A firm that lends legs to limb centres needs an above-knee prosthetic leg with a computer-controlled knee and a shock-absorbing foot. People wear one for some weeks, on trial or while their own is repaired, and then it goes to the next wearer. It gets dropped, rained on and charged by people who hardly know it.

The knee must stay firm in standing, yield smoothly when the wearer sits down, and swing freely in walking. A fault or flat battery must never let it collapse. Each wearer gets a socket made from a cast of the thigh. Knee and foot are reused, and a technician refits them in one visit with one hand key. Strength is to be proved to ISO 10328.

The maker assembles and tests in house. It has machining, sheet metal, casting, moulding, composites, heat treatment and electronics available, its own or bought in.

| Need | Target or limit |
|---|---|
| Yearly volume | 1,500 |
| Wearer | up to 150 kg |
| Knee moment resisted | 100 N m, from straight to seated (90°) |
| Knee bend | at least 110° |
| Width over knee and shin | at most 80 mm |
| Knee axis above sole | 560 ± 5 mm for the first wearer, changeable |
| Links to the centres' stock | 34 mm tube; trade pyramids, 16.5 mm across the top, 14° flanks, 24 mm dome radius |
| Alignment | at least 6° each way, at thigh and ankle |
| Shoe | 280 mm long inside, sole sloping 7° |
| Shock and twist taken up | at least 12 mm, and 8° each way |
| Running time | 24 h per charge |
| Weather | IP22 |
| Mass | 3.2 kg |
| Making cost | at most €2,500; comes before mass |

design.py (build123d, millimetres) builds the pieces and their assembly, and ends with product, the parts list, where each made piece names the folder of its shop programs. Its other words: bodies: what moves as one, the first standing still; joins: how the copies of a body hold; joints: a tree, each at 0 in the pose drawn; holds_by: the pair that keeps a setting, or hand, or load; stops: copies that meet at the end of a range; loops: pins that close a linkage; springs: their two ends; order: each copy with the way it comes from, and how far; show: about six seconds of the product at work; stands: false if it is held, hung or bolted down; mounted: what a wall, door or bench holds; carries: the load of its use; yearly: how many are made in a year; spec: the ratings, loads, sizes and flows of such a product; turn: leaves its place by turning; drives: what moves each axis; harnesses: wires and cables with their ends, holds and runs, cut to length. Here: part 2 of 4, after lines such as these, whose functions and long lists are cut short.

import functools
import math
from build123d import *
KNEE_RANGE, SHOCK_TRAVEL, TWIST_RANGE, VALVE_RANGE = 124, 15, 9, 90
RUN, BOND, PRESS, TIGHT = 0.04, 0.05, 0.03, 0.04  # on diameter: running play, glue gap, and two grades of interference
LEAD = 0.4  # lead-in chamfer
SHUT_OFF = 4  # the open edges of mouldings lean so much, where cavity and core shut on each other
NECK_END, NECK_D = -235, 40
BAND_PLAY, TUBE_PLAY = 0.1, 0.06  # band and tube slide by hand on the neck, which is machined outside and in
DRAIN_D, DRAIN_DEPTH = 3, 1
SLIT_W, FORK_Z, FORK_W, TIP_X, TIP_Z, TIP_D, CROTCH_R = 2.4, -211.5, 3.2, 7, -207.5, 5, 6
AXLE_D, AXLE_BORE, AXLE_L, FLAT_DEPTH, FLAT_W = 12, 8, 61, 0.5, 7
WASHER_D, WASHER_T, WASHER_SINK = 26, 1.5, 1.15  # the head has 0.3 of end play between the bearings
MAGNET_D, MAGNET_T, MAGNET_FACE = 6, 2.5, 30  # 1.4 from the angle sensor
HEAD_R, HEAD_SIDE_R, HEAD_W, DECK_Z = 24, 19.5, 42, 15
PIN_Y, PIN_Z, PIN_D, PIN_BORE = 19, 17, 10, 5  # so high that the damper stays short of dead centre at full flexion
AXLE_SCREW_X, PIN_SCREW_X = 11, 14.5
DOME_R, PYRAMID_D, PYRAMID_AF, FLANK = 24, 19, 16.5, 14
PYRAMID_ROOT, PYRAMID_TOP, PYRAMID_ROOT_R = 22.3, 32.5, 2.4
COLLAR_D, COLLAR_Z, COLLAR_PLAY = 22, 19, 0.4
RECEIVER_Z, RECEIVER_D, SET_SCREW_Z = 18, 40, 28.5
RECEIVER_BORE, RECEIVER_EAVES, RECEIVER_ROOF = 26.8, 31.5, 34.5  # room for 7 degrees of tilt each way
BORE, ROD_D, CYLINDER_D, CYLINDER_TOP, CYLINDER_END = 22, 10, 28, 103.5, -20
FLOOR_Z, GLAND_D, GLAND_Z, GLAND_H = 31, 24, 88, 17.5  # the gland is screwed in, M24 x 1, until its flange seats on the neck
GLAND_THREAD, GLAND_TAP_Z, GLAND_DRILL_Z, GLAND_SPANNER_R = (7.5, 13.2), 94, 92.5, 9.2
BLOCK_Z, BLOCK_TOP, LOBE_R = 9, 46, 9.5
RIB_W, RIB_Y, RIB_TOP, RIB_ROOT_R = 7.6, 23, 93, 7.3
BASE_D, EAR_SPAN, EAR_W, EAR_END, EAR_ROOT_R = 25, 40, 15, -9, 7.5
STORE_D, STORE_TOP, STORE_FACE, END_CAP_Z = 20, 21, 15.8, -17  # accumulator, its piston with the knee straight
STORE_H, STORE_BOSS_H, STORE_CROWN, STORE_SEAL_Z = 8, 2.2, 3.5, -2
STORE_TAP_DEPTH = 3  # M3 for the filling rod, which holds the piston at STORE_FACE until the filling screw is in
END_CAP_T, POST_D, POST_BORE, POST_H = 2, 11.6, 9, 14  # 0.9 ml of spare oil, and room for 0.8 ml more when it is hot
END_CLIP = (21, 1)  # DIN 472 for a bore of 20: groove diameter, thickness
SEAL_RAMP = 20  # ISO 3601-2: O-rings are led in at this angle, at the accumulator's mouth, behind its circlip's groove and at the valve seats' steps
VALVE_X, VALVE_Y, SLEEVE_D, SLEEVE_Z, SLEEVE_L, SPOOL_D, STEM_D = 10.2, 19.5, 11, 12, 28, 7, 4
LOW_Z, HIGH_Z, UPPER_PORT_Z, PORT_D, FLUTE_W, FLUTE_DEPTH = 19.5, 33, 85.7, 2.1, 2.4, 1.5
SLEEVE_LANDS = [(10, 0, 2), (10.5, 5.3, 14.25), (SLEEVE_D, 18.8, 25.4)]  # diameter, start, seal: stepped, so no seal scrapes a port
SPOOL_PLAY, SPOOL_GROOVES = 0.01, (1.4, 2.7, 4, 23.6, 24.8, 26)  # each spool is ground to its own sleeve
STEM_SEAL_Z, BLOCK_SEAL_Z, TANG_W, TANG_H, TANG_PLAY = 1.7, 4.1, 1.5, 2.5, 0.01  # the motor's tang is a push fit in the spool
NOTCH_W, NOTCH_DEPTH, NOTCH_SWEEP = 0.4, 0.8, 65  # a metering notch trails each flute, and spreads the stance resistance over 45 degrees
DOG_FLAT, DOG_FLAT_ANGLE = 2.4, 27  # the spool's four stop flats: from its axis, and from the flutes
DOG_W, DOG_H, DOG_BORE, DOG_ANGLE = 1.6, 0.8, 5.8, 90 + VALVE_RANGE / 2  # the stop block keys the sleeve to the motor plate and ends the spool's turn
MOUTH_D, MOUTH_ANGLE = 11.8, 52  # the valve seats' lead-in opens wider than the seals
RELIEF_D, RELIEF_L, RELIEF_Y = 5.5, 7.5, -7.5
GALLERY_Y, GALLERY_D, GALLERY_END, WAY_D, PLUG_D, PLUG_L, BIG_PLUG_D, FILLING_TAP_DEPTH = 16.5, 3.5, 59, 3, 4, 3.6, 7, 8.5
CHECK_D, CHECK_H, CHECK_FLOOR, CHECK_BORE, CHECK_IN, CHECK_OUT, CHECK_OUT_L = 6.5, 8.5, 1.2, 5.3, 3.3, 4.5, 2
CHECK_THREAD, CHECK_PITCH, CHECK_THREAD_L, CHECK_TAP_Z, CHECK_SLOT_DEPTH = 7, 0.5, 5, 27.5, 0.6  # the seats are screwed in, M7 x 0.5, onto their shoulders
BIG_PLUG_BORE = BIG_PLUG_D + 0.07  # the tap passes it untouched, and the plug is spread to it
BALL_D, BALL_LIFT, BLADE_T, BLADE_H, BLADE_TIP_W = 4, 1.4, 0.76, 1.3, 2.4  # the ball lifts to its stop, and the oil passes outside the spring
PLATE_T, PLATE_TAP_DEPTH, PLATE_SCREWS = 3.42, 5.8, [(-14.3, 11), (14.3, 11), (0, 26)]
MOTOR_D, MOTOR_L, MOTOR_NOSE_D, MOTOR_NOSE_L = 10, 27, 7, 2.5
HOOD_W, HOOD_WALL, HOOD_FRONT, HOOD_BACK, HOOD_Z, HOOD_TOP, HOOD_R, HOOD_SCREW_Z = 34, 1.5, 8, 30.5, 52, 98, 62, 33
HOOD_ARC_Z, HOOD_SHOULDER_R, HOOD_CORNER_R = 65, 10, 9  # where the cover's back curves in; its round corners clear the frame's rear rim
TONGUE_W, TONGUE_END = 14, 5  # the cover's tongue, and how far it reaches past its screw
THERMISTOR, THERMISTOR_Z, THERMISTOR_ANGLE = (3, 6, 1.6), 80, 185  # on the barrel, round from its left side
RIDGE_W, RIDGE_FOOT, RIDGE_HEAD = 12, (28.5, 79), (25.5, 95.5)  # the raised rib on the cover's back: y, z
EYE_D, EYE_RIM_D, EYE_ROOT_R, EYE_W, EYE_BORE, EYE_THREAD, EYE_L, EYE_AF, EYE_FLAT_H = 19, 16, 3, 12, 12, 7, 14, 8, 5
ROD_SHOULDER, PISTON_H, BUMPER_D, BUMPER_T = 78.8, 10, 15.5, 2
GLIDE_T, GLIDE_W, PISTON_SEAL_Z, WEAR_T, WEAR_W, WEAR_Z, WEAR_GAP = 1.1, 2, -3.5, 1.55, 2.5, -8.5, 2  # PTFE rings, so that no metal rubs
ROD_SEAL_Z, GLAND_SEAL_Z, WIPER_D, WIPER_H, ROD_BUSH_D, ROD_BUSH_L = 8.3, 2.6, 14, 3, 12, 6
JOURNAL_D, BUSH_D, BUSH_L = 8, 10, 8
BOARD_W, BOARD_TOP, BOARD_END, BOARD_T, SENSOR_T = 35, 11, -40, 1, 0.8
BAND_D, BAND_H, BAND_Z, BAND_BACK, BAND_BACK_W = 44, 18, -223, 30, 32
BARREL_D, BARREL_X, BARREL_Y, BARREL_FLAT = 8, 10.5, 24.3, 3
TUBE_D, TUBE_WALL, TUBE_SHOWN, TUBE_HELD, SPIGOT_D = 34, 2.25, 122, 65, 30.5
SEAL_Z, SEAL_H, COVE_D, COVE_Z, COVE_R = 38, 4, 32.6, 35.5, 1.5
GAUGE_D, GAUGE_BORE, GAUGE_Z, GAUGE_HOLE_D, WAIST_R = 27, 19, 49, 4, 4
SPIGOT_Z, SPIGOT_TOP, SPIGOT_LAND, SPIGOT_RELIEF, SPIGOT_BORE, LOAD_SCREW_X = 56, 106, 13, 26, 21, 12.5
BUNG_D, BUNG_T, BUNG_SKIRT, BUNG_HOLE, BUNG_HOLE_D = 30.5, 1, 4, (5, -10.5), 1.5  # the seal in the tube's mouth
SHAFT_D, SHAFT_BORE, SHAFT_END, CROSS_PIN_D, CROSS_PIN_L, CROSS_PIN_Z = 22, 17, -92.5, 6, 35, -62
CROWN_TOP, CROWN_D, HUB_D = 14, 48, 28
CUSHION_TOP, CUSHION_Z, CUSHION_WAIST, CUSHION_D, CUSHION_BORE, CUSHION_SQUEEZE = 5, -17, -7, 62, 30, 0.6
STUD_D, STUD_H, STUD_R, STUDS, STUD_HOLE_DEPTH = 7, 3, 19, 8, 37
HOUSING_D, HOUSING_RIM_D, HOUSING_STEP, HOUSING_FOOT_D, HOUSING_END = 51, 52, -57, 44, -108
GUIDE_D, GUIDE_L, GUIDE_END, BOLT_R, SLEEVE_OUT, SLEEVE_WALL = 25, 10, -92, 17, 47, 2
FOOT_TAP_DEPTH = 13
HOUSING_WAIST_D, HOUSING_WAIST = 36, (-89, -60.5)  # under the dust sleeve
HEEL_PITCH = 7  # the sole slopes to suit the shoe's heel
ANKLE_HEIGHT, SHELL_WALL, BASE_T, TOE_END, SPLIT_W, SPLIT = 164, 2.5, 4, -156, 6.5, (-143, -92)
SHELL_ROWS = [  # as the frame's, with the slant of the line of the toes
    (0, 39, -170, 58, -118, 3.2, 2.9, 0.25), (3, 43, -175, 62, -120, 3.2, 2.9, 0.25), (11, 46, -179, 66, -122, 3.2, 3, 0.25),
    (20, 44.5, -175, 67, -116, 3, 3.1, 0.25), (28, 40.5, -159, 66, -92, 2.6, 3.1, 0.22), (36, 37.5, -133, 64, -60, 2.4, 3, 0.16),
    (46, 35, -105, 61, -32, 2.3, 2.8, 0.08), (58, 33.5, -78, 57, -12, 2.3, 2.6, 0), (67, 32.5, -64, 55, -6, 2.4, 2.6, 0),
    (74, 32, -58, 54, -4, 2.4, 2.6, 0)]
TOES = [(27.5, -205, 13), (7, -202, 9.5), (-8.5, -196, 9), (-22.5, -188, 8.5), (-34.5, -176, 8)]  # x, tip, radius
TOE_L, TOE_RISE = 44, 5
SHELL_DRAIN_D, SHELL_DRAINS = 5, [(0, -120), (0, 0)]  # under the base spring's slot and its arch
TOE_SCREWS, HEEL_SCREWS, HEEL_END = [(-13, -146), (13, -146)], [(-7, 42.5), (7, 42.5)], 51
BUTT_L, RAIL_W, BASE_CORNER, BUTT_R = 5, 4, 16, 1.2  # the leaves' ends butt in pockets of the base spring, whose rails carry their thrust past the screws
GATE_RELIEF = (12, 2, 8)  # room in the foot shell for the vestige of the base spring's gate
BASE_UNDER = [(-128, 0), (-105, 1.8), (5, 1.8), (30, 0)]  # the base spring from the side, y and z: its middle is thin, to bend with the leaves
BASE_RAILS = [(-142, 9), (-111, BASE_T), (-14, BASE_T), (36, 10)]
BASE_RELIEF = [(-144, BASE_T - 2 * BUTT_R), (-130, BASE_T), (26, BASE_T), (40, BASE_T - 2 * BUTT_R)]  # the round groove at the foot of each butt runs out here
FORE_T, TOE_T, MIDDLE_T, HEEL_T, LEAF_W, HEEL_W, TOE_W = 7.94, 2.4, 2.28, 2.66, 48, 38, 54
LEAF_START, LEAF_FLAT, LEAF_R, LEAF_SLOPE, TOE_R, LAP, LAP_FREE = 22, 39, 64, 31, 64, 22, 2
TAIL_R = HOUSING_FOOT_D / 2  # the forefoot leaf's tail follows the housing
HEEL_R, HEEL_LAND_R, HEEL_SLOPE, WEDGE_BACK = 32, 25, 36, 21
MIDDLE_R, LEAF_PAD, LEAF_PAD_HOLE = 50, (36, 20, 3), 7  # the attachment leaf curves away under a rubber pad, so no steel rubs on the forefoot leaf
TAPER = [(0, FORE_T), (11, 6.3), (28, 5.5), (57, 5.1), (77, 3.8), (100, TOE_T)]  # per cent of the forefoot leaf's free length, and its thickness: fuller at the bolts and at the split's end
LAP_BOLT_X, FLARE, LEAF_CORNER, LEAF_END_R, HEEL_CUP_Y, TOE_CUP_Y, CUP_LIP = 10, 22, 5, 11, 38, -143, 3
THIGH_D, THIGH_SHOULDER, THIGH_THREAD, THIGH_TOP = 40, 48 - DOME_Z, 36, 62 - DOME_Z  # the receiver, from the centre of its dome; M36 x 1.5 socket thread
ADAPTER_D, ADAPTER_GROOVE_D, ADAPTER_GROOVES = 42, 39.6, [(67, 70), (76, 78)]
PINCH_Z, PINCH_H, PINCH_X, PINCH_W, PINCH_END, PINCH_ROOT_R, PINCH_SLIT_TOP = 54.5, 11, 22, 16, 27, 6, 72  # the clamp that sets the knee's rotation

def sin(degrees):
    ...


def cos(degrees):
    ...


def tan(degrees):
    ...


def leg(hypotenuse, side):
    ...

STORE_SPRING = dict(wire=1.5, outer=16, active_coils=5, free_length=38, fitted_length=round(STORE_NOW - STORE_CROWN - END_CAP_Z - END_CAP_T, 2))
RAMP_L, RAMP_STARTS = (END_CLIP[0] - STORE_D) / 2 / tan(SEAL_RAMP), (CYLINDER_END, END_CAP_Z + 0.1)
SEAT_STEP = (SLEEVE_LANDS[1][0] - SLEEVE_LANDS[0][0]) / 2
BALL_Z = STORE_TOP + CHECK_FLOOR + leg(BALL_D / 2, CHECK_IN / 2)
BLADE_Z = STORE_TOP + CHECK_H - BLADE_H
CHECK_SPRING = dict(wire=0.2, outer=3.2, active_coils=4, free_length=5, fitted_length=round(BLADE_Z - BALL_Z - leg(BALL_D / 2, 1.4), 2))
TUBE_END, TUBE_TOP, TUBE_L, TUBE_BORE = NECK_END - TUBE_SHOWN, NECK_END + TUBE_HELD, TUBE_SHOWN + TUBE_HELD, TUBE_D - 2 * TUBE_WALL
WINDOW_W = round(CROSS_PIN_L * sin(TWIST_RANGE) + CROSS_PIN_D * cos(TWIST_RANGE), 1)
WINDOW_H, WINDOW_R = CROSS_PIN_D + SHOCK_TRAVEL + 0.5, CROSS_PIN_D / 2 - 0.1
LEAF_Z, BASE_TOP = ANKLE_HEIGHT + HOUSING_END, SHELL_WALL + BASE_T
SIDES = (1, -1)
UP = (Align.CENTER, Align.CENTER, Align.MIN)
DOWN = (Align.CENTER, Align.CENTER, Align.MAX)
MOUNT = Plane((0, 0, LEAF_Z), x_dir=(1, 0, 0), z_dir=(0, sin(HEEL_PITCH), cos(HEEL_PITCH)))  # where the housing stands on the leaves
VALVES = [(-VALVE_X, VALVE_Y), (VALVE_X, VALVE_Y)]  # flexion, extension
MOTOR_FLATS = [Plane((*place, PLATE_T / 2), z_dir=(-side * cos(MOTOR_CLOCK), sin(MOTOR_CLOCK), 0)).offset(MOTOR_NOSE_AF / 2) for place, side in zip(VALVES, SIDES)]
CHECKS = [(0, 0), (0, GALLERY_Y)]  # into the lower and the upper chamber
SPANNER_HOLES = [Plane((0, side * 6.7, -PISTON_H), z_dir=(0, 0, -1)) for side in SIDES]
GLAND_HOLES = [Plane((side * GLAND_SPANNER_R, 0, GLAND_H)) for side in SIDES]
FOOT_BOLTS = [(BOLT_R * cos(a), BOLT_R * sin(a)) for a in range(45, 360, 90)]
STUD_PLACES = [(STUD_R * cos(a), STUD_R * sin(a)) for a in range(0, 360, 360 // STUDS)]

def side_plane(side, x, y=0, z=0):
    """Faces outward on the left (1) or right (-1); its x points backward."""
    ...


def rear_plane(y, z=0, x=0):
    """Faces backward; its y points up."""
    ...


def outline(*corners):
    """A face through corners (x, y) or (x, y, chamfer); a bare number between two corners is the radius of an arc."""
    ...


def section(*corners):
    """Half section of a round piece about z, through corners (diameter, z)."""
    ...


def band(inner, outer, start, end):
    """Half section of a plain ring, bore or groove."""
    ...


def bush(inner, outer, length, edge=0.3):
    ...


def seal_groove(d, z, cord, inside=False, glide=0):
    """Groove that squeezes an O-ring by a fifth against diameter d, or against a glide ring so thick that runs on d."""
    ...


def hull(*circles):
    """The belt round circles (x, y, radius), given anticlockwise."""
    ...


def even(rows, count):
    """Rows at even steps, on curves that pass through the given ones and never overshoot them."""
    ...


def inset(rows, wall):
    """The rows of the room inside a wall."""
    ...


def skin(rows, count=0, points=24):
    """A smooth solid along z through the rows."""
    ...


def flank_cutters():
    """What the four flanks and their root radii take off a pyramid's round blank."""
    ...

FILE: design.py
def make_knee_axle():
    with BuildPart() as p:
        revolve(bush(AXLE_BORE, AXLE_D - 0.01, AXLE_L, LEAD))
        with Locations(rear_plane(FLAT_DEPTH - AXLE_D / 2, AXLE_L / 2 + AXLE_SCREW_X)):
            Box(AXLE_D, FLAT_W, 2, align=DOWN, mode=Mode.SUBTRACT)
    return p.part


def make_rod_pin():
    with BuildPart() as p:
        revolve(bush(PIN_BORE, PIN_D - 0.03, HEAD_W, 0.6))
        with Locations(rear_plane(PIN_D / 2 - FLAT_DEPTH, HEAD_W / 2 + PIN_SCREW_X)):
            Box(PIN_D, FLAT_W, 2, align=UP, mode=Mode.SUBTRACT)
    return p.part


def make_magnet_holder():  # keeps the magnet off the steel axle
    with BuildPart() as p:
        revolve(section((0, -6), (AXLE_BORE - BOND, -6, LEAD), (AXLE_BORE - BOND, 0), (MAGNET_D + 0.1, 0), (MAGNET_D + 0.1, -MAGNET_T), (0, -MAGNET_T)))
    return p.part


def make_thrust_washer():
    with BuildPart() as p:
        revolve(band(AXLE_D + 0.5, WASHER_D, 0, WASHER_T))
    return p.part


# ---------------------------------------------------------------- hydraulic damper

def block_sketch(less=0):
    return hull((0, 0, CYLINDER_D / 2 - less), (*VALVES[1], LOBE_R - less), (*VALVES[0], LOBE_R - less))


def barrel_sketch(grow=0):
    """The cylinder above its valve block, with the rib that holds the oil gallery."""
    with BuildSketch() as sketch:
        Circle(CYLINDER_D / 2 + grow)
        Rectangle(RIB_W + 2 * grow, RIB_Y + grow, align=UP[1:])
        fillet(sketch.vertices().filter_by_position(Axis.Y, 5, RIB_Y - 5), RIB_ROOT_R - grow)
        fillet(sketch.vertices().group_by(Axis.Y)[-1], 0.8 + grow)
    return sketch.face()


def base_sketch():
    with BuildSketch() as sketch:
        Circle(BASE_D / 2)
        RectangleRounded(EAR_SPAN, EAR_W, 1)
        fillet([v for v in sketch.vertices() if abs(v.X) < BASE_D / 2], EAR_ROOT_R)
    return sketch.face()


def oil_ways():
    """Cross drillings as (plane at the mouth, depth). Each valve takes its chamber's oil at HIGH_Z and passes it to the accumulator at LOW_Z."""
    ways = []
    for valve, goal, z, short in ((VALVES[0], CHECKS[0], HIGH_Z, 9), (VALVES[1], CHECKS[1], HIGH_Z, 0), *[(v, CHECKS[0], LOW_Z, 8) for v in VALVES]):
        out = (Vector(valve) - Vector(goal)).normalized()
        ways.append((Plane(Vector(*valve, z) + out * LOBE_R, z_dir=out), LOBE_R + math.dist(valve, goal) - short))
    back = VALVE_Y + LOBE_R
    return [*ways, (rear_plane(back, LOW_Z - 0.5), back - 8)]


HOOD_SEAT = rear_plane(VALVE_Y + LOBE_R, HOOD_SCREW_Z)
HOOD_HEM = Plane((0, HOOD_FRONT, HOOD_Z), x_dir=(1, 0, 0), z_dir=(0, -sin(SHUT_OFF), cos(SHUT_OFF)))
FILLING_PORT = rear_plane(RIB_Y, UPPER_PORT_Z)
THERMISTOR_SEAT = Rot(0, 0, THERMISTOR_ANGLE) * side_plane(1, CYLINDER_D / 2, 0, THERMISTOR_Z).location
FILLING_ROD_SEAT = Plane((0, 0, -STORE_CROWN), z_dir=(0, 0, -1))
RELIEF_SEAT = Plane((0, RELIEF_Y, FLOOR_Z))
PLUGGED = [*(mouth for mouth, _ in oil_ways()), Plane((0, GALLERY_Y, RIB_TOP))]


def make_cylinder():
    with BuildPart() as p:
        revolve(band(0, BASE_D, CYLINDER_END, EAR_END))
        extrude(Pos(0, 0, EAR_END) * base_sketch(), BLOCK_Z - EAR_END, dir=(0, 0, 1))
        extrude(Pos(0, 0, BLOCK_Z) * block_sketch(), BLOCK_TOP - BLOCK_Z, dir=(0, 0, 1))
        extrude(Pos(0, 0, BLOCK_TOP) * barrel_sketch(), RIB_TOP - BLOCK_TOP, dir=(0, 0, 1))
        revolve(band(0, CYLINDER_D, RIB_TOP, CYLINDER_TOP))
        revolve(section((0, FLOOR_Z), (BORE, FLOOR_Z), (BORE, GLAND_DRILL_Z, LEAD), (GLAND_D - 1, GLAND_DRILL_Z), (GLAND_D - 1, GLAND_TAP_Z),
                        (GLAND_D, GLAND_TAP_Z), (GLAND_D, CYLINDER_TOP), (0, CYLINDER_TOP)), mode=Mode.SUBTRACT)
        revolve(band(0, STORE_D, CYLINDER_END, STORE_TOP), mode=Mode.SUBTRACT)
        revolve(band(0, END_CLIP[0], END_CAP_Z - END_CLIP[1], RAMP_STARTS[1]), mode=Mode.SUBTRACT)
        for z in RAMP_STARTS:
            revolve(section((0, z), (END_CLIP[0], z), (STORE_D, z + RAMP_L), (0, z + RAMP_L)), mode=Mode.SUBTRACT)
        for d, start, _ in SLEEVE_LANDS:
            with Locations(*[(*v, SLEEVE_Z + start) for v in VALVES]):
                Cylinder(d / 2, BLOCK_TOP - SLEEVE_Z - start, align=UP, mode=Mode.SUBTRACT)
                if start:
                    Cone(d / 2 - SEAT_STEP, d / 2, SEAT_STEP / tan(SEAL_RAMP), align=DOWN, mode=Mode.SUBTRACT)
        with Locations(*[(*v, BLOCK_TOP) for v in VALVES]):
            Cone(MOUTH_D / 2 - tan(MOUTH_ANGLE / 2), MOUTH_D / 2, 1, align=DOWN, mode=Mode.SUBTRACT)
        with Locations(RELIEF_SEAT):  # pressure holds the relief valve on its shoulder
            Cylinder(RELIEF_D / 2, RELIEF_L, align=DOWN, mode=Mode.SUBTRACT)
            Cylinder(RELIEF_D / 2 - 0.5, FLOOR_Z - STORE_TOP, align=DOWN, mode=Mode.SUBTRACT)
        with Locations(*[(*c, BLOCK_Z) for c in CHECKS]):
            Cylinder(CHECK_THREAD / 2, CHECK_TAP_Z - BLOCK_Z, align=UP, mode=Mode.SUBTRACT)
            Cylinder(CHECK_D / 2, STORE_TOP + CHECK_H - BLOCK_Z, align=UP, mode=Mode.SUBTRACT)
            Cylinder(CHECK_OUT / 2, STORE_TOP + CHECK_H + CHECK_OUT_L - BLOCK_Z, align=UP, mode=Mode.SUBTRACT)
            Cylinder(WAY_D / 2 + 0.05, GALLERY_END - BLOCK_Z, align=UP, mode=Mode.SUBTRACT)
        with Locations((0, GALLERY_Y, BLOCK_Z)):
            Cylinder(BIG_PLUG_BORE / 2, BIG_PLUG_D, align=UP, mode=Mode.SUBTRACT)
        with Locations((0, GALLERY_Y, RIB_TOP)):
            Cylinder(GALLERY_D / 2, RIB_TOP - GALLERY_END, align=DOWN, mode=Mode.SUBTRACT)
            Cylinder(PLUG_D / 2, PLUG_L, align=DOWN, mode=Mode.SUBTRACT)
        with Locations(FILLING_PORT):  # M4; it joins the gallery to the upper chamber
            Cylinder(3.3 / 2, RIB_Y - 9, align=DOWN, mode=Mode.SUBTRACT)
            Cylinder(4 / 2, FILLING_TAP_DEPTH, align=DOWN, mode=Mode.SUBTRACT)
        for mouth, depth in oil_ways():
            with Locations(mouth):
                Cylinder(WAY_D / 2, depth, align=DOWN, mode=Mode.SUBTRACT)
                Hole(PLUG_D / 2, PLUG_L)
        with Locations(*[(*s, BLOCK_TOP) for s in PLATE_SCREWS]):
            Cylinder(2.5 / 2, PLATE_TAP_DEPTH, align=DOWN, mode=Mode.SUBTRACT)
            Cylinder(2.05 / 2, PLATE_TAP_DEPTH + 0.9, align=DOWN, mode=Mode.SUBTRACT)
        with Locations(HOOD_SEAT):
            Cylinder(2.5 / 2, PLATE_TAP_DEPTH, align=DOWN, mode=Mode.SUBTRACT)
            Cylinder(2.05 / 2, PLATE_TAP_DEPTH + 0.9, align=DOWN, mode=Mode.SUBTRACT)
        with Locations(*[side_plane(side, EAR_SPAN / 2) for side in SIDES]):
            Hole(BUSH_D / 2, BUSH_L)
    return p.part


def make_piston_rod():
    end = -ROD_SHOULDER - PISTON_H + 0.5
    with BuildPart() as p:  # M8 x 1 for the piston, M7 for the eye
        revolve(section((0, end), (8, end, 0.7), (8, -ROD_SHOULDER - 2), (6.6, -ROD_SHOULDER - 2), (6.6, -ROD_SHOULDER),
                        (ROD_D - RUN, -ROD_SHOULDER), (ROD_D - RUN, -EYE_L, 0.6), (0, -EYE_L)))
        with Locations((0, 0, -EYE_L)):
            Hole(EYE_THREAD / 2, 11.5)
            Hole((EYE_THREAD - 1) / 2, 13.5)
    return p.part


def rod_eye_blank():
    relief = EYE_THREAD - 1.3
    with BuildPart() as p:
        revolve(section((0, -EYE_L - 10), (EYE_THREAD, -EYE_L - 10, 0.7), (EYE_THREAD, -EYE_L - 2), (relief, -EYE_L - 2), (relief, -EYE_L), (ROD_D, -EYE_L),
                        (ROD_D, -leg(EYE_D / 2, ROD_D / 2)), -EYE_D / 2, (EYE_D, 0), -EYE_D / 2, (4, leg(EYE_D / 2, 2)), (0, leg(EYE_D / 2, 2))))
    return p.part


def eye_sketch():
    """The eye's rim from the side; the cut passes clear of the stem."""
    with BuildSketch() as sketch:
        Circle(EYE_RIM_D / 2)
        Rectangle(ROD_D + 0.4, 2 * EYE_L, align=DOWN[1:])
        fillet(sketch.vertices().filter_by_position(Axis.Y, -EYE_L, -1), EYE_ROOT_R)
    return sketch.face()


def make_rod_eye():
    with BuildPart() as p:
        add(rod_eye_blank())
        extrude(Plane.YZ * eye_sketch(), EYE_W / 2, both=True, mode=Mode.INTERSECT)
        with Locations(*[(side * (EYE_AF / 2 + 1), 0, -EYE_L) for side in SIDES]):  # spanner flats
            Box(2, ROD_D, EYE_FLAT_H, align=UP, mode=Mode.SUBTRACT)
        with Locations(Plane.YZ):
            Hole(EYE_BORE / 2)
    return p.part


def make_piston():
    rim = 0.8 * BUMPER_T  # it meets the gland once the bumper has given a fifth
    with BuildPart() as p:  # tapped M8 x 1
        revolve(section((8, -PISTON_H), (BORE - 0.2, -PISTON_H, 0.5), (BORE - 0.2, -0.5), (BORE - 1.5, 0.5), (BORE - 1.5, rim),
                        (BUMPER_D + 2.5, rim), (BUMPER_D + 2.5, 0), (8, 0)))
        revolve(seal_groove(BORE, PISTON_SEAL_Z, 1.5, glide=GLIDE_T), mode=Mode.SUBTRACT)
        revolve(band(BORE - RUN - 2 * WEAR_T, BORE, WEAR_Z, WEAR_Z + WEAR_W + 0.1), mode=Mode.SUBTRACT)
        with Locations(*SPANNER_HOLES):
            Hole(2.5 / 2, 3)
    return p.part


def make_extension_bumper():
    with BuildPart() as p:
        revolve(band(ROD_D - 0.3, BUMPER_D, 0, BUMPER_T))
    return p.part

def make_gland():  # the knee's extension stop; its seal runs in the cylinder's bore, so no oil reaches the thread
    land, wiper, flange, (start, end) = ROD_D + 0.2, GLAND_H - WIPER_H, CYLINDER_TOP - GLAND_Z, GLAND_THREAD
    with BuildPart() as p:
        revolve(section((ROD_BUSH_D, 0, 0.3), (BORE - RUN, 0, 0.3), (BORE - RUN, start - 1), (GLAND_D, start), (GLAND_D, end), (GLAND_D - 1.5, end), (GLAND_D - 1.5, flange),
                        (CYLINDER_D, flange), (CYLINDER_D, GLAND_H, LEAD), (WIPER_D, GLAND_H, 0.3), (WIPER_D, wiper), (land, wiper), (land, ROD_BUSH_L), (ROD_BUSH_D, ROD_BUSH_L)))
        revolve(seal_groove(BORE, GLAND_SEAL_Z, 1.5), mode=Mode.SUBTRACT)
        revolve(seal_groove(ROD_D - RUN, ROD_SEAL_Z, 1.5, inside=True, glide=GLIDE_T), mode=Mode.SUBTRACT)
        with Locations(*GLAND_HOLES):  # for a pin spanner
            Hole(2 / 2, 2.5)
    return p.part


def accumulator_piston_blank():
    pocket = STORE_SPRING["outer"] + 0.6
    with BuildPart() as p:
        revolve(section((0, -STORE_CROWN), (pocket, -STORE_CROWN), (pocket, -STORE_H, 0.3), (STORE_D - 2 * RUN, -STORE_H, LEAD), (STORE_D - 2 * RUN, 0, LEAD),
                        (9, 0), (9, STORE_BOSS_H, 0.3), (0, STORE_BOSS_H)))
        revolve(seal_groove(STORE_D, STORE_SEAL_Z, 1.5), mode=Mode.SUBTRACT)
    return p.part


def make_accumulator_piston():
    with BuildPart() as p:
        add(accumulator_piston_blank())
        with Locations(FILLING_ROD_SEAT):  # the rod reaches it through the end cap
            Cylinder(3 / 2, STORE_TAP_DEPTH, align=DOWN, mode=Mode.SUBTRACT)
            Cylinder(2.5 / 2, STORE_TAP_DEPTH + 0.8, align=DOWN, mode=Mode.SUBTRACT)
    return p.part


def make_end_cap():  # its post guides the spring and stops the piston
    with BuildPart() as p:
        revolve(section((POST_BORE, 0), (STORE_D - 0.1, 0), (STORE_D - 0.1, END_CAP_T, LEAD), (POST_D, END_CAP_T),
                        (POST_D, END_CAP_T + POST_H, 0.3), (POST_BORE, END_CAP_T + POST_H)))
    return p.part


def coil_spring(wire, outer, fitted_length, **_):
    with BuildPart() as p:
        revolve(band(outer - 2 * wire, outer, 0, fitted_length))
    return p.part


def make_accumulator_spring():
    return coil_spring(**STORE_SPRING)


def make_check_spring():
    return coil_spring(**CHECK_SPRING)


def make_check_seat():
    nose = CHECK_D - 0.15
    with BuildPart() as p:
        revolve(section((CHECK_IN, 0), (CHECK_THREAD, 0, LEAD), (CHECK_THREAD, CHECK_THREAD_L), (nose, CHECK_THREAD_L + LEAD), (nose, CHECK_H), (CHECK_BORE, CHECK_H),
                        (CHECK_BORE, CHECK_FLOOR), (CHECK_IN, CHECK_FLOOR)))
        Box(BLADE_T + RUN, 2 * CHECK_D, CHECK_SLOT_DEPTH, align=UP, mode=Mode.SUBTRACT)  # for the screwdriver
        with Locations((0, 0, CHECK_H)):
            Box(BLADE_T + RUN, 2 * CHECK_D, BLADE_H, align=DOWN, mode=Mode.SUBTRACT)
    return p.part


def make_ball_stop():  # it stands on edge in the seat's slot: its shoulders carry the spring, and its tip ends the ball's lift
    with BuildPart() as p:
        with BuildSketch():
            Rectangle(CHECK_D - 0.2, BLADE_H, align=UP[1:])
            Rectangle(BLADE_TIP_W, BLADE_Z - BALL_Z - BALL_D / 2 - BALL_LIFT, align=DOWN[1:])
        extrude(amount=BLADE_T)
    return p.part


def make_valve_sleeve():
    steps = [(land[0] - RUN, upper[1]) for lower, upper in zip(SLEEVE_LANDS, SLEEVE_LANDS[1:]) for land in (lower, upper)]
    with BuildPart() as p:
        revolve(section((SPOOL_D, 0, 0.3), (SLEEVE_LANDS[0][0] - RUN, 0, 0.5), *steps, (SLEEVE_D - RUN, SLEEVE_L, 0.5), (SPOOL_D, SLEEVE_L, 0.5)))
        for d, _, z in SLEEVE_LANDS:
            revolve(seal_groove(d, z, 1), mode=Mode.SUBTRACT)
        for z in (LOW_Z - SLEEVE_Z, HIGH_Z - SLEEVE_Z):
            revolve(band(SLEEVE_D - 2, SLEEVE_D, z - 2.5, z + 2.5), mode=Mode.SUBTRACT)
            with Locations(rear_plane(0, z)):
                Hole(PORT_D / 2)
        with Locations((0, 0, SLEEVE_L)):
            Box(2 * SLEEVE_D, DOG_W, DOG_H + 0.1, rotation=(0, 0, DOG_ANGLE), align=DOWN, mode=Mode.SUBTRACT)
    return p.part


def spool_blank():
    top = BLOCK_TOP - SLEEVE_Z
    with BuildPart() as p:
        revolve(section((0, 0.05), (SPOOL_D - SPOOL_PLAY, 0.05, 0.3), (SPOOL_D - SPOOL_PLAY, SLEEVE_L - 0.05, 0.3), (STEM_D - RUN, SLEEVE_L - 0.05), (STEM_D - RUN, top, 0.3), (0, top)))
        for z in SPOOL_GROOVES:
            revolve(band(SPOOL_D - 0.8, SPOOL_D, z - 0.25, z + 0.25), mode=Mode.SUBTRACT)
        revolve(band(SPOOL_D - 2 * FLUTE_DEPTH + 0.4, SPOOL_D, LOW_Z - SLEEVE_Z - 1.25, LOW_Z - SLEEVE_Z + 1.25), mode=Mode.SUBTRACT)
    return p.part


def notch_floor():
    """A metering notch's floor: it crosses its flute straight, and then rises evenly until it runs out of the spool's face."""
    rise = Edge.make_three_point_arc(*[Vector(0, SPOOL_D / 2 - NOTCH_DEPTH * (1 - share)).rotate(Axis.Z, -NOTCH_SWEEP * share) for share in (0.3, 1, 1.3)])
    return Wire([Edge.make_line(rise @ 0 - (rise % 0) * SPOOL_D / 2, rise @ 0), rise])


def stop_flats():
    """The spool's top between its stop flats, which meet the stop block's dogs, open and shut."""
    x, y = DOG_FLAT / sin(DOG_FLAT_ANGLE), DOG_FLAT / cos(DOG_FLAT_ANGLE)
    return outline((x, 0), (0, y), (-x, 0), (0, -y))


def make_valve_spool():  # its neck and flutes keep both ends at the accumulator's pressure, so it takes no thrust
    start, end = notch_floor() @ 0, notch_floor() @ 1
    with BuildSketch() as notch:
        with BuildLine():
            add(notch_floor())
            Polyline(end, end * 3, start * 3, start)
        make_face()
    with BuildPart() as p:
        add(spool_blank())
        with Locations(*[(0, side * SPOOL_D / 2) for side in SIDES]):
            Box(FLUTE_W, 2 * FLUTE_DEPTH, SLEEVE_L, align=UP, mode=Mode.SUBTRACT)
        with BuildSketch(Plane.XY.offset(HIGH_Z - SLEEVE_Z)), PolarLocations(0, 2):
            add(notch.sketch)
        extrude(amount=NOTCH_W / 2, both=True, mode=Mode.SUBTRACT)
        with BuildSketch(Plane.XY.offset(SLEEVE_L)):
            Circle(SPOOL_D)
            add(stop_flats(), mode=Mode.SUBTRACT)
        extrude(amount=-DOG_H - 0.2, mode=Mode.SUBTRACT)
        with Locations((0, 0, BLOCK_TOP - SLEEVE_Z)):
            Box(TANG_W + TANG_PLAY, SPOOL_D, TANG_H, align=DOWN, mode=Mode.SUBTRACT)
    return p.part


def stop_block_blank():
    top = BLOCK_TOP - SLEEVE_Z - SLEEVE_L + DOG_H
    with BuildPart() as p:
        revolve(section((DOG_BORE, -DOG_H), (SLEEVE_D - RUN, -DOG_H, DOG_H + 0.2), (SLEEVE_D - RUN, top, 0.2), (STEM_D, top), (STEM_D, 0), (DOG_BORE, 0)))
        revolve(seal_groove(SLEEVE_D, BLOCK_SEAL_Z, 1), mode=Mode.SUBTRACT)
        revolve(seal_groove(STEM_D, STEM_SEAL_Z, 1, inside=True), mode=Mode.SUBTRACT)
    return p.part


def make_stop_block():
    with BuildPart() as p:
        Cylinder(SLEEVE_D, BLOCK_TOP - SLEEVE_Z - SLEEVE_L, align=UP)
        Box(2 * SLEEVE_D, DOG_W - 0.05, 2 * SLEEVE_D)
        add(stop_block_blank(), mode=Mode.INTERSECT)
    return p.part


def make_motor_plate():
    with BuildPart() as p:
        with BuildSketch() as sketch:
            add(block_sketch(0.2))
            add(barrel_sketch(0.3), mode=Mode.SUBTRACT)
            split(bisect_by=Plane.XZ.offset(4 - PLATE_SCREWS[0][1]), keep=Keep.BOTTOM)
            fillet(sketch.vertices().group_by(Axis.Y)[0], 1)
        extrude(amount=PLATE_T)
        with Locations(*VALVES):
            Hole(MOTOR_NOSE_D / 2)
        with Locations(*MOTOR_FLATS):  # M2
            Cylinder(2 / 2, LOBE_R, align=UP, mode=Mode.SUBTRACT)
        with BuildSketch(), Locations(*VALVES):  # for the stop blocks' tongues
            SlotCenterToCenter(SLEEVE_D, DOG_W, rotation=90)
        extrude(amount=DOG_H + 0.1, mode=Mode.SUBTRACT)
        with Locations(*PLATE_SCREWS):
            Hole(2.7 / 2)
    return p.part


def hood_body(wall=0):
    """The damper's cover, or with a wall the room in it, which is open at the front and below."""
    front, low, half = HOOD_FRONT - wall, HOOD_Z - wall, HOOD_W / 2 - wall
    shoulder = HOOD_BACK - HOOD_R + leg(HOOD_R - wall, HOOD_TOP - wall - HOOD_ARC_Z - 0.4)
    with BuildPart() as p:
        extrude(Plane.YZ * outline((front, low), (HOOD_BACK - wall, low), (HOOD_BACK - wall, HOOD_ARC_Z), wall - HOOD_R,
                                   (shoulder, HOOD_TOP - 0.4 - wall), (front, HOOD_TOP - wall)), HOOD_W, both=True)
        extrude(outline((-half - 0.4, 0), (half + 0.4, 0), (half - 0.4, 40), (0.4 - half, 40)), 2 * HOOD_TOP, dir=(0, 0, 1), mode=Mode.INTERSECT)
        fillet([e for e in p.edges().filter_by(Axis.X) if abs(e.center().Y - shoulder) < 1], HOOD_SHOULDER_R - wall)
        fillet([e for e in p.edges() if abs(e.center().X) > half - 1 and e.center().Y > front + 0.5 and e.center().Z > low + 1], HOOD_CORNER_R - wall)
        split(bisect_by=HOOD_HEM)
    return p.part


def hood_ridge(wall=0):
    (foot, low), (head, high), half = RIDGE_FOOT, RIDGE_HEAD, RIDGE_W / 2 - wall
    with BuildPart() as p:
        extrude(Plane.YZ * outline((15, low + wall - 0.4), (foot - wall, low + wall), (head - wall, high - wall), (15, high - wall + 0.4)), RIDGE_W, both=True)
        extrude(outline((-half - 1, 0), (half + 1, 0), (half - 0.4, 40), (0.4 - half, 40)), HOOD_TOP, dir=(0, 0, 1), mode=Mode.INTERSECT)
        fillet([e for e in p.edges() if e.center().Y > 16 and e.center().Z > low + 5], 2 - wall)
    return p.part


def hood_tongue():  # reaches down to the screw in the valve block
    with BuildPart() as p:
        with BuildSketch(HOOD_SEAT) as sketch:
            with Locations((0, -TONGUE_END)):
                Rectangle(TONGUE_W, HOOD_Z - HOOD_SCREW_Z + TONGUE_END + 2.5, align=UP[1:])
            fillet(sketch.vertices().group_by(Axis.Y)[0], 2)
        extrude(amount=HOOD_WALL)
    return p.part


def hood_well():
    with BuildPart() as p:
        revolve(HOOD_SEAT * section((0, 0), (2.7, 0), (2.7, HOOD_WALL - 1.15), (5, HOOD_WALL), (0, HOOD_WALL)), Axis(HOOD_SEAT.origin, HOOD_SEAT.z_dir))
    return p.part


def hood_notch():
    with BuildPart() as p:
        revolve(band(0, CYLINDER_D + 0.2, RIB_TOP, 2 * HOOD_TOP))
    return p.part


def make_damper_cover():
    with BuildPart() as p:
        add([hood_body(), hood_ridge()])
        add([hood_body(HOOD_WALL), hood_ridge(HOOD_WALL), hood_notch()], mode=Mode.SUBTRACT)
        add(hood_tongue())
        add(hood_well(), mode=Mode.SUBTRACT)
    return p.part


# ---------------------------------------------------------------- clamp and sensor tube

def band_sketch():
    corner = BAND_BACK_W / 2 - 2
    return hull((0, 0, BAND_D / 2), (corner, BAND_BACK - 3, 3), (-corner, BAND_BACK - 3, 3))


def make_clamp_band():
    with BuildPart() as p:
        extrude(band_sketch(), BAND_H / 2, both=True)
        Hole((NECK_D + BAND_PLAY) / 2)
        chamfer([e for e in p.edges() if abs(e.center().Z) > 1], LEAD)
        Box(SLIT_W, BAND_D, BAND_D, align=(Align.CENTER, Align.MIN, Align.CENTER), mode=Mode.SUBTRACT)
        with Locations(*[(side * BARREL_X, BARREL_Y) for side in SIDES]):
            Hole(BARREL_D / 2)
        with Locations(side_plane(1, BARREL_X + BARREL_FLAT - 0.5, BARREL_Y)):
            Hole(5.5 / 2)
            Cylinder(9 / 2, BAND_D, align=UP, mode=Mode.SUBTRACT)
    return p.part


def barrel():
    return section((0, -BAND_H / 2), (BARREL_D - 0.1, -BAND_H / 2, LEAD), (BARREL_D - 0.1, BAND_H / 2, LEAD), (0, BAND_H / 2))


def make_barrel_nut():
    with BuildPart() as p:
        revolve(barrel())
        with Locations(Plane.YZ):
            Hole(5 / 2)
    return p.part


def make_barrel_seat():
    with BuildPart() as p:
        revolve(barrel())
        with Locations(side_plane(1, BARREL_FLAT)):
            Hole(5.3 / 2)
            Box(BAND_D, 10, BARREL_D, align=UP, mode=Mode.SUBTRACT)
    return p.part


def make_tube():  # 34 mm modular tube; its scale is only printed, so nothing notches the wall
    seat = SPIGOT_TOP - SEAL_Z - SEAL_H
    with BuildPart() as p:
        revolve(section((SPIGOT_D, 0, 0.3), (TUBE_D, 0, 0.3), (TUBE_D, TUBE_L, LEAD), (TUBE_BORE, TUBE_L, 0.3), (TUBE_BORE, seat), (SPIGOT_D, seat)))
    return p.part


def make_neck_seal():  # it stays in the frame's ribs, and the tube slides over its skirt
    skirt = TUBE_BORE + 0.7
    with BuildPart() as p:
        revolve(section((0, 0), (skirt - 3, 0), (skirt - 2.8, -BUNG_SKIRT), (skirt - 1.4, -BUNG_SKIRT), (skirt - 0.1, 1.5 - BUNG_SKIRT), (skirt, 0),
                        (BUNG_D + 0.2, 0), (BUNG_D + 0.1, BUNG_T), (0, BUNG_T)))
        with Locations(BUNG_HOLE):
            Hole(BUNG_HOLE_D / 2)
    return p.part


def set_screw_plane(angle):
    """At the tip of a set screw, square to the pyramid's flank."""
    flank = PYRAMID_AF / 2 - (PYRAMID_TOP - SET_SCREW_Z) * tan(FLANK)
    return Plane((flank * cos(angle), flank * sin(angle), SET_SCREW_Z), z_dir=(cos(FLANK) * cos(angle), cos(FLANK) * sin(angle), -sin(FLANK)))


def receiver_section(*upper):
    """A pyramid receiver, from its eaves down over the seat and out; the corners given go on up the outside."""
    return section((RECEIVER_BORE, RECEIVER_EAVES), (RECEIVER_BORE, leg(DOME_R, RECEIVER_BORE / 2)), DOME_R, (2 * leg(DOME_R, RECEIVER_Z), RECEIVER_Z),
                   (RECEIVER_D - 4, RECEIVER_Z), *upper)


def ankle_receiver_blank():
    land, waist = SPIGOT_D + TIGHT, SEAL_Z + SEAL_H - 0.5
    blend = leg(WAIST_R, WAIST_R - (land - GAUGE_D) / 2)
    with BuildPart() as p:
        revolve(receiver_section((RECEIVER_D - 1, RECEIVER_Z + 2), -30, (RECEIVER_D - 1, 31),
                                 (TUBE_D, COVE_Z - 2), COVE_R, (COVE_D, COVE_Z - 1), (COVE_D, COVE_Z + 1), COVE_R, (TUBE_D, COVE_Z + 2), (TUBE_D, SEAL_Z), (land, SEAL_Z),
                                 (land, SPIGOT_TOP, 0.15), (SPIGOT_BORE, SPIGOT_TOP), (SPIGOT_BORE, SPIGOT_Z + 5), (GAUGE_BORE, SPIGOT_Z + 5), (GAUGE_BORE, SEAL_Z),
                                 (0, SEAL_Z), (0, RECEIVER_ROOF), (COLLAR_D, RECEIVER_ROOF), (COLLAR_D, RECEIVER_ROOF - 1.2)))
        revolve(section((TUBE_D, waist), (TUBE_D, SPIGOT_Z), (land, SPIGOT_Z), -WAIST_R, (GAUGE_D, SPIGOT_Z - blend), (GAUGE_D, waist + blend), -WAIST_R,
                        (land, waist)), mode=Mode.SUBTRACT)  # the waist that the gauges read
        revolve(band(SPIGOT_RELIEF, TUBE_D, SPIGOT_Z + SPIGOT_LAND, SPIGOT_TOP - SPIGOT_LAND), mode=Mode.SUBTRACT)  # the tube is shrunk on two lands
    return p.part


def make_ankle_receiver():
    with BuildPart() as p:
        add(ankle_receiver_blank())
        Hole(DRAIN_D / 2)
        with Locations(side_plane(1, 0, 0, GAUGE_Z)):  # for the gauges' leads, on the neutral axis
            Hole(GAUGE_HOLE_D / 2)
        with Locations(*[(side * LOAD_SCREW_X, 0, SPIGOT_TOP) for side in SIDES]):
            Hole(2 / 2, 4)
            Hole(1.6 / 2, 4.8)
        with Locations(*map(set_screw_plane, range(0, 360, 90))):
            Cylinder(8 / 2, RECEIVER_D / 2, align=UP, mode=Mode.SUBTRACT)
    return p.part


def make_sensor_ring():
    with BuildPart() as p:
        revolve(band(SPIGOT_D - 0.1, TUBE_D, 0, SEAL_H))
    return p.part


def make_load_board():
    with BuildPart() as p:
        Cylinder(TUBE_BORE / 2 - 0.2, BOARD_T, align=UP)
        with Locations(*[(side * LOAD_SCREW_X, 0) for side in SIDES]):
            Hole(2.2 / 2)
    return p.part


# ---------------------------------------------------------------- foot

def foot_shaft_blank():
    edge, hub = 2 * leg(DOME_R, CROWN_TOP + 1), CUSHION_Z + SHOCK_TRAVEL
    with BuildPart() as p:
        revolve(section((0, CROWN_TOP - 4), (SHAFT_BORE, CROWN_TOP - 4), (SHAFT_BORE, SHAFT_END), (SHAFT_D - RUN, SHAFT_END, 0.8), (SHAFT_D - RUN, hub - 1), (SHAFT_D + 2 * PRESS, hub),
                        (SHAFT_D + 2 * PRESS, CROWN_TOP), (edge, CROWN_TOP), (edge, CROWN_TOP + 1), -DOME_R, (PYRAMID_D, leg(DOME_R, PYRAMID_D / 2)),
                        (PYRAMID_D, PYRAMID_TOP, 0.6), (0, PYRAMID_TOP)))
    return p.part


def make_foot_shaft():
    with BuildPart() as p:
        add(foot_shaft_blank())
        add(flank_cutters(), mode=Mode.SUBTRACT)
        with Locations(side_plane(1, 0, 0, CROSS_PIN_Z)):
            Hole((CROSS_PIN_D - 0.02) / 2)
    return p.part


def make_ring_flange():
    hub = CUSHION_Z + SHOCK_TRAVEL
    with BuildPart() as p:
        revolve(section((SHAFT_D, hub, 0.3), (HUB_D, hub, 0.3), (HUB_D, CUSHION_TOP), (CROWN_D, CUSHION_TOP, LEAD), (CROWN_D, CUSHION_TOP + 3),
                        -14, (CROWN_D - 9, CROWN_TOP), (SHAFT_D, CROWN_TOP, 0.6)))
        with Locations(*[(*place, CUSHION_TOP) for place in STUD_PLACES]):
            Cylinder(STUD_D / 2, STUD_H + 0.2, align=UP, mode=Mode.SUBTRACT)
    return p.part


def make_working_ring():  # microcellular polyurethane of 0.5 g/cm3: the spring for both shock and twist, about 2 kN at half its travel
    top = CUSHION_TOP + CUSHION_SQUEEZE
    with BuildPart() as p:
        revolve(section((CUSHION_BORE + 0.8, CUSHION_Z), (HOUSING_RIM_D, CUSHION_Z), -20, (CUSHION_D, CUSHION_WAIST), -22, (CROWN_D - 1, top),
                        (CUSHION_BORE + 0.8, top), (CUSHION_BORE, CUSHION_WAIST)))
        with Locations(*[Plane((*place, z), z_dir=(0, 0, way)) for place in STUD_PLACES for z, way in ((CUSHION_TOP, 1), (CUSHION_Z, -1))]):
            Cone(STUD_D / 2, STUD_D / 2 - 0.15, STUD_H, align=UP)
    return p.part


def make_foot_housing():
    (low, high), flank = HOUSING_WAIST, (HOUSING_FOOT_D - HOUSING_WAIST_D) / 2
    with BuildPart() as p:
        revolve(section((GUIDE_D + 0.5, HOUSING_END), (HOUSING_FOOT_D, HOUSING_END, 0.5), (HOUSING_FOOT_D, HOUSING_STEP), (SLEEVE_OUT, HOUSING_STEP),
                        (HOUSING_D, HOUSING_STEP + 6), (HOUSING_D, CUSHION_Z - 9), (HOUSING_RIM_D, CUSHION_Z - 5), (HOUSING_RIM_D, CUSHION_Z, LEAD),
                        (GUIDE_D, CUSHION_Z, LEAD), (GUIDE_D, GUIDE_END), (GUIDE_D + 0.5, GUIDE_END)))
        revolve(band(GUIDE_D - 1.5, GUIDE_D, GUIDE_END + GUIDE_L, CUSHION_Z - GUIDE_L))  # each bush goes in from its own end, to this shoulder
        revolve(section((HOUSING_FOOT_D, low), (HOUSING_FOOT_D, high), (HOUSING_WAIST_D, high - flank), (HOUSING_WAIST_D, low + flank)), mode=Mode.SUBTRACT)
        revolve(band(HOUSING_D - 4, HOUSING_RIM_D + 1, CUSHION_Z - 9, CUSHION_Z - 5), mode=Mode.SUBTRACT)
        with Locations(*[(*place, CUSHION_Z) for place in STUD_PLACES]):
            Hole(STUD_D / 2, STUD_HOLE_DEPTH)
        with BuildSketch(side_plane(1, 0, 0, CROSS_PIN_Z + CROSS_PIN_D / 2)):  # the windows limit lift and twist
            RectangleRounded(WINDOW_W, WINDOW_H, WINDOW_R, align=DOWN[1:])
        extrude(amount=HOUSING_D, both=True, mode=Mode.SUBTRACT)
        with Locations(*[(*place, HOUSING_END) for place in FOOT_BOLTS]):
            Hole(6 / 2, FOOT_TAP_DEPTH)
            Hole(5 / 2, FOOT_TAP_DEPTH + 2)
    return p.part


def make_dust_sleeve():
    with BuildPart() as p:
        revolve(band(SLEEVE_OUT - 2 * SLEEVE_WALL, SLEEVE_OUT, SHELL_ROWS[-1][0] - 2 - ANKLE_HEIGHT - HOUSING_STEP, 0))
    return p.part


def walk(start, heading, runs):
    """Places and headings along a leaf's middle line, after each straight and each bend of runs (straight, turn, middle radius)."""
    path = [(Vector(start), heading)]
    for straight, turn, radius in runs:
        here = path[-1][0] + Vector(cos(heading), sin(heading)) * straight
        path.append((here, heading))
        if turn:
            path.append((here + Vector(cos(heading + turn / 2), sin(heading + turn / 2)) * 2 * radius * sin(abs(turn) / 2), heading := heading + turn))
    return path


def landed(start, heading, first, second, thickness, end):
    """A leaf that comes down by two bends to lie on the base spring, and runs on to y = end."""
    slope = abs(second[0])
    drop = walk(start, heading, [first, (0, *second)])[-1][0].Y - BASE_TOP - thickness / 2
    runs = [first, (drop / sin(slope), *second)]
    return start, heading, [*runs, (abs(end - walk(start, heading, runs)[-1][0].X), 0, 0)]


def leaf_root(depth):
    return tuple(MOUNT.from_local_coords((0, LEAF_START, -depth)))[1:], 180 - HEEL_PITCH


FORE_LEAF = landed(*leaf_root(FORE_T / 2), (LEAF_FLAT, LEAF_SLOPE + HEEL_PITCH, LEAF_R + FORE_T / 2), (-LEAF_SLOPE, TOE_R + FORE_T / 2), FORE_T, TOE_END)
MIDDLE_LEAF = *leaf_root(FORE_T + MIDDLE_T / 2), [(LEAF_FLAT, LEAF_SLOPE + HEEL_PITCH, MIDDLE_R - MIDDLE_T / 2), (LAP_FREE + LAP, 0, 0)]
LAP_END = walk(*MIDDLE_LEAF)[-1][0] + Vector(sin(LEAF_SLOPE), -cos(LEAF_SLOPE)) * (MIDDLE_T + HEEL_T) / 2
HEEL_LEAF = landed(LAP_END, LEAF_SLOPE, (LAP, -LEAF_SLOPE - HEEL_SLOPE, HEEL_R + HEEL_T / 2), (HEEL_SLOPE, HEEL_LAND_R + HEEL_T / 2), HEEL_T, HEEL_END)
LAP_PLANE = Plane((0, LAP_END.X + LAP / 2 * cos(LEAF_SLOPE), LAP_END.Y + LAP / 2 * sin(LEAF_SLOPE)), x_dir=(1, 0, 0), z_dir=(0, sin(LEAF_SLOPE), -cos(LEAF_SLOPE))).offset(HEEL_T / 2)
FLARE_PLANE = Plane((0, *tuple(walk(*FORE_LEAF)[2][0])[:2]), x_dir=(1, 0, 0), z_dir=LAP_PLANE.z_dir)  # where the forefoot leaf's straight begins
WEDGE_PLANE = MOUNT.offset(-FORE_T - MIDDLE_T)
LAP_BOLTS = [LAP_PLANE * Pos(side * LAP_BOLT_X, 0) for side in SIDES]


def leaf_face(leaf, beside):
    """The lines and arcs that run so far beside a leaf's middle line."""
    path = [(place + Vector(-sin(way), cos(way)) * beside, way) for place, way in walk(*leaf)]
    return [Edge.make_line(a, b) if way == onward else Edge.make_tangent_arc(a, (cos(way), sin(way)), b) for (a, way), (b, onward) in zip(path, path[1:])]


def tapered_face():
    """The forefoot leaf's top: the flat under the housing, the milled taper, and the toe."""
    root, *free, toe = leaf_face(FORE_LEAF, FORE_T / 2)
    over = lambda line, share, thickness: line @ share + (line % share).rotate(Axis.Z, -90) * thickness
    taper = Edge.make_spline([over(Wire(free), part / 100, thickness) for part, thickness in even(TAPER, 16)])
    return [Edge.make_line(over(root, 0, FORE_T), taper @ 0), taper, Edge.make_line(taper @ 1, over(toe, 1, TOE_T))]


def leaf_sketch(leaf, thickness, top=None):
    """A leaf from the side."""
    faces = leaf_face(leaf, thickness / 2), top or leaf_face(leaf, -thickness / 2)
    with BuildSketch(Plane.YZ) as sketch:
        with BuildLine():
            add([*faces[0], *faces[1]])
            Line(faces[0][0] @ 0, faces[1][0] @ 0)
            Line(faces[0][-1] @ 1, faces[1][-1] @ 1)
        make_face()
    return sketch.sketch

def make_forefoot_spring():
    flare = [(LEAF_W / 2, -200), (LEAF_W / 2, LAP), (TOE_W / 2, LAP + FLARE), (TOE_W / 2, 200)]
    with BuildPart() as p:
        extrude(leaf_sketch(FORE_LEAF, FORE_T, tapered_face()), TOE_W, both=True)
        extrude(FLARE_PLANE * outline(*flare, *[(-x, y) for x, y in flare[::-1]]), 100, both=True, mode=Mode.INTERSECT)
        for end, thickness, radius in ((0, TOE_T, LEAF_END_R), (-1, FORE_T, TAIL_R)):
            fillet(p.edges().filter_by(lambda e: abs(e.length - thickness) < 0.01).group_by(Axis.Y)[end], radius)
        with BuildSketch(FLARE_PLANE):
            SlotCenterPoint((0, 100), (0, LAP + FLARE - SPLIT_W), SPLIT_W)
        extrude(amount=100, both=True, mode=Mode.SUBTRACT)
        with Locations(MOUNT), Locations(*FOOT_BOLTS):
            Hole(6.6 / 2)
        with Locations(*TOE_SCREWS):
            Hole(4 / 2)
    return p.part


def make_attachment_spring():
    with BuildPart() as p:
        extrude(leaf_sketch(MIDDLE_LEAF, MIDDLE_T), HEEL_W / 2, both=True)
        fillet([e for e in p.edges() if abs(e.length - MIDDLE_T) < 0.01], LEAF_CORNER)
        with Locations(MOUNT), Locations(*FOOT_BOLTS):
            Hole(6.6 / 2)
        with Locations(*LAP_BOLTS):
            Hole(5 / 2)
    return p.part


def make_leaf_pad():
    with BuildPart() as p:
        with BuildSketch():
            RectangleRounded(*LEAF_PAD[:2], LEAF_CORNER)
        extrude(amount=LEAF_PAD[2])
        with Locations(*[(side * LAP_BOLT_X, 0) for side in SIDES]):  # round the bolts' tips
            Hole(LEAF_PAD_HOLE / 2)
    return p.part


def make_heel_spring():
    with BuildPart() as p:
        extrude(leaf_sketch(HEEL_LEAF, HEEL_T), HEEL_W / 2, both=True)
        for end, radius in ((0, LEAF_CORNER), (-1, LEAF_END_R)):
            fillet(p.edges().filter_by(lambda e: abs(e.length - HEEL_T) < 0.01).group_by(Axis.Y)[end], radius)
        with Locations(*LAP_BOLTS):
            Hole(5.5 / 2, 2 * HEEL_T)
        with Locations(*HEEL_SCREWS):
            Hole(4 / 2)
    return p.part


def base_plan(heel, toe, butt, corner):
    """The base spring, or the room inside its rails, from above: half widths, how far it reaches past the leaves, and the corners' radius."""
    half = [(heel, HEEL_END + butt), (heel, 25), (toe, -110), (toe, TOE_END - butt)]
    with BuildSketch() as sketch:
        add(outline(*[(-x, y) for x, y in half], *half[::-1]))
        fillet(sketch.vertices(), corner)
    return sketch.face()


def under_line(line):
    """All that lies under a line of the base spring's side view, with its bends blended."""
    (_, front), (_, back) = line[0], line[-1]
    with BuildPart() as p:
        with BuildSketch(Plane.YZ) as sketch:
            add(outline((-300, -60), (300, -60), (300, back), *line[::-1], (-300, front)))
            fillet(sketch.vertices().filter_by_position(Axis.X, TOE_END, HEEL_END), 50)
        extrude(amount=2 * TOE_W, both=True)
    return p.part


def base_spring_body():
    floor = lambda less: Pos(0, 0, BASE_T - BUTT_R) * base_plan(HEEL_W / 2 + 0.1 - less, TOE_W / 2 + 0.1 - less, -less, LEAF_END_R - less)
    with BuildPart() as pocket:
        extrude(floor(0), 3 * BASE_T, taper=-0.6)
        fillet(pocket.edges().group_by(Axis.Z)[0], BUTT_R)
        loft([floor(BUTT_R + 0.3), Pos(0, 0, BUTT_R) * floor(2.5 * BUTT_R)], ruled=True, mode=Mode.SUBTRACT)  # the leaves lie on this land
        add(under_line(BASE_RELIEF), mode=Mode.SUBTRACT)
    with BuildPart() as p:
        extrude(base_plan(HEEL_W / 2 + RAIL_W, TOE_W / 2 + RAIL_W, BUTT_L, BASE_CORNER), 3 * BASE_T, taper=1)
        add(under_line(BASE_RAILS), mode=Mode.INTERSECT)
        add([under_line(BASE_UNDER), pocket.part], mode=Mode.SUBTRACT)
        with BuildSketch():
            SlotCenterPoint((0, sum(SPLIT) / 2), (0, SPLIT[0]), SPLIT_W)
        extrude(amount=BASE_T, taper=-1, mode=Mode.SUBTRACT)
    return p.part


def make_base_spring():
    with BuildPart() as p:
        add(base_spring_body())
        with Locations(*[Plane((*place, 0), z_dir=(0, 0, -1)) for place in TOE_SCREWS + HEEL_SCREWS]):
            CounterSinkHole(4.5 / 2, 9 / 2, counter_sink_angle=90)
    return p.part


def make_heel_wedge():  # 80 Shore A, between attachment and heel spring: it takes the heel strike straight to the housing
    with BuildPart() as p:
        with BuildSketch(), Locations((0, WEDGE_BACK)):
            RectangleRounded(HEEL_W, HEEL_W / 2 + WEDGE_BACK, 8, align=DOWN[1:])
        extrude(amount=-LEAF_Z)
        add(WEDGE_PLANE.to_local_coords(extrude(leaf_sketch(HEEL_LEAF, HEEL_T), HEEL_W, both=True, mode=Mode.PRIVATE)), mode=Mode.SUBTRACT)
        add(p.solids().sort_by(Axis.Z)[-1], mode=Mode.REPLACE)
        with Locations(*FOOT_BOLTS):  # the bolts' heads key it
            Hole(11 / 2, 3.5)
    return p.part


@functools.cache
def foot_skin():
    with BuildPart() as p:
        add(skin(SHELL_ROWS, 20, 40))
        for x, tip, r in TOES:
            toe = Plane((x, tip + r, r + 0.8), x_dir=(0, 0, -1), z_dir=(0, -1, 0)).rotated((TOE_RISE, 0, 0))
            revolve(toe * section((0, -TOE_L), (1.3 * r, -TOE_L), (2 * r, -TOE_L / 2), (2 * r, 0), -r, (0, r)), Axis(toe.origin, toe.z_dir))
            with BuildSketch(Plane(toe.origin - toe.x_dir * 0.84 * r + toe.z_dir * 0.12 * r, x_dir=(1, 0, 0), z_dir=-toe.x_dir).rotated((12, 0, 0))):  # nail
                RectangleRounded(1.5 * r, 1.3 * r, 0.5 * r)
            extrude(amount=r / 2, mode=Mode.SUBTRACT)
    return p.part


@functools.cache
def foot_last():
    rows = inset(SHELL_ROWS, SHELL_WALL)
    with BuildPart() as cups:  # the springs' toe slides into one pocket, and their heel snaps under the lip of the other
        for width, start, end, top in ((TOE_W + 2 * RAIL_W, TOE_CUP_Y, TOE_END - BUTT_L, SHELL_WALL + BASE_RAILS[0][1]),
                                       (HEEL_W + 2 * RAIL_W, HEEL_CUP_Y, HEEL_END + BUTT_L, SHELL_WALL + BASE_RAILS[-1][1])):
            with Locations((0, (start + end + math.copysign(SHELL_WALL, end)) / 2)):
                Box(2 * width, abs(end - start) + SHELL_WALL, top + SHELL_WALL, align=UP)
            for grow, height in ((0.1, top + 0.1), (-CUP_LIP, LEAF_Z)):
                with BuildSketch(), Locations((0, start)):
                    RectangleRounded(width + 2 * grow, 2 * (abs(end - start) + grow), BASE_CORNER + grow)
                extrude(amount=height, mode=Mode.SUBTRACT)
        with Locations((0, HEEL_END + BUTT_L)):
            Box(*GATE_RELIEF, align=UP, mode=Mode.SUBTRACT)
    return skin([(SHELL_WALL, *rows[1][1:]), *rows[2:], (rows[-1][0] + 6, *rows[-1][1:])], 20, 40) - cups.part


def make_foot_shell():
    with BuildPart() as p:
        add(foot_skin())
        add(foot_last(), mode=Mode.SUBTRACT)
        with Locations(*SHELL_DRAINS):
            Cylinder(SHELL_DRAIN_D / 2, 2 * SHELL_WALL, align=UP, mode=Mode.SUBTRACT)
    return p.part


def ankle_row(z, less, wall=SHELL_WALL):
    _, half, front, back, *rest = inset(SHELL_ROWS, wall)[-1]
    return (z, half - less, front + less, back - less, *rest)


def make_connection_cap():
    with BuildPart() as p:
        add(skin([ankle_row(-3, -0.5), ankle_row(0, 0)]))  # the lip catches under the shell's rim
        add(skin([ankle_row(-4, 0.3), ankle_row(-3, -0.5)]))
        add(skin([ankle_row(-4, 1.1), ankle_row(0, 1.3)]), mode=Mode.SUBTRACT)
        add(skin([ankle_row(0, 0, 0), ankle_row(1.6, 0.8, 0)]))
        with Locations((0, (SHELL_ROWS[-1][0] + 1 - LEAF_Z) * tan(HEEL_PITCH))):
            Hole(SLEEVE_OUT / 2 + 0.5)
    return p.part


# ---------------------------------------------------------------- thigh

def make_thigh_receiver():
    with BuildPart() as p:
        revolve(receiver_section((RECEIVER_D - 1, RECEIVER_Z + 2), (THIGH_D, 31), (THIGH_D, THIGH_SHOULDER, 0.5), (THIGH_THREAD - 2.2, THIGH_SHOULDER),
                                 (THIGH_THREAD - 2.2, THIGH_SHOULDER + 3), (THIGH_THREAD, THIGH_SHOULDER + 3), (THIGH_THREAD, THIGH_TOP, 1),
                                 (THIGH_THREAD - 7, THIGH_TOP, LEAD), (THIGH_THREAD - 7, RECEIVER_EAVES + 1)))
        with Locations(*map(set_screw_plane, range(0, 360, 90))):
            Cylinder(8 / 2, RECEIVER_D / 2, align=UP, mode=Mode.SUBTRACT)
    return p.part


PINCH_SEAT = rear_plane(PINCH_W / 2 - 0.5, PINCH_Z, -PINCH_X)


def pinch_sketch():
    with BuildSketch() as sketch:
        Circle(ADAPTER_D / 2 + 0.5)
        RectangleRounded(PINCH_END, PINCH_W, 2, align=(Align.MAX, Align.CENTER))
        fillet(sketch.vertices().filter_by_position(Axis.X, -PINCH_X, 0), PINCH_ROOT_R)
    return sketch.face()
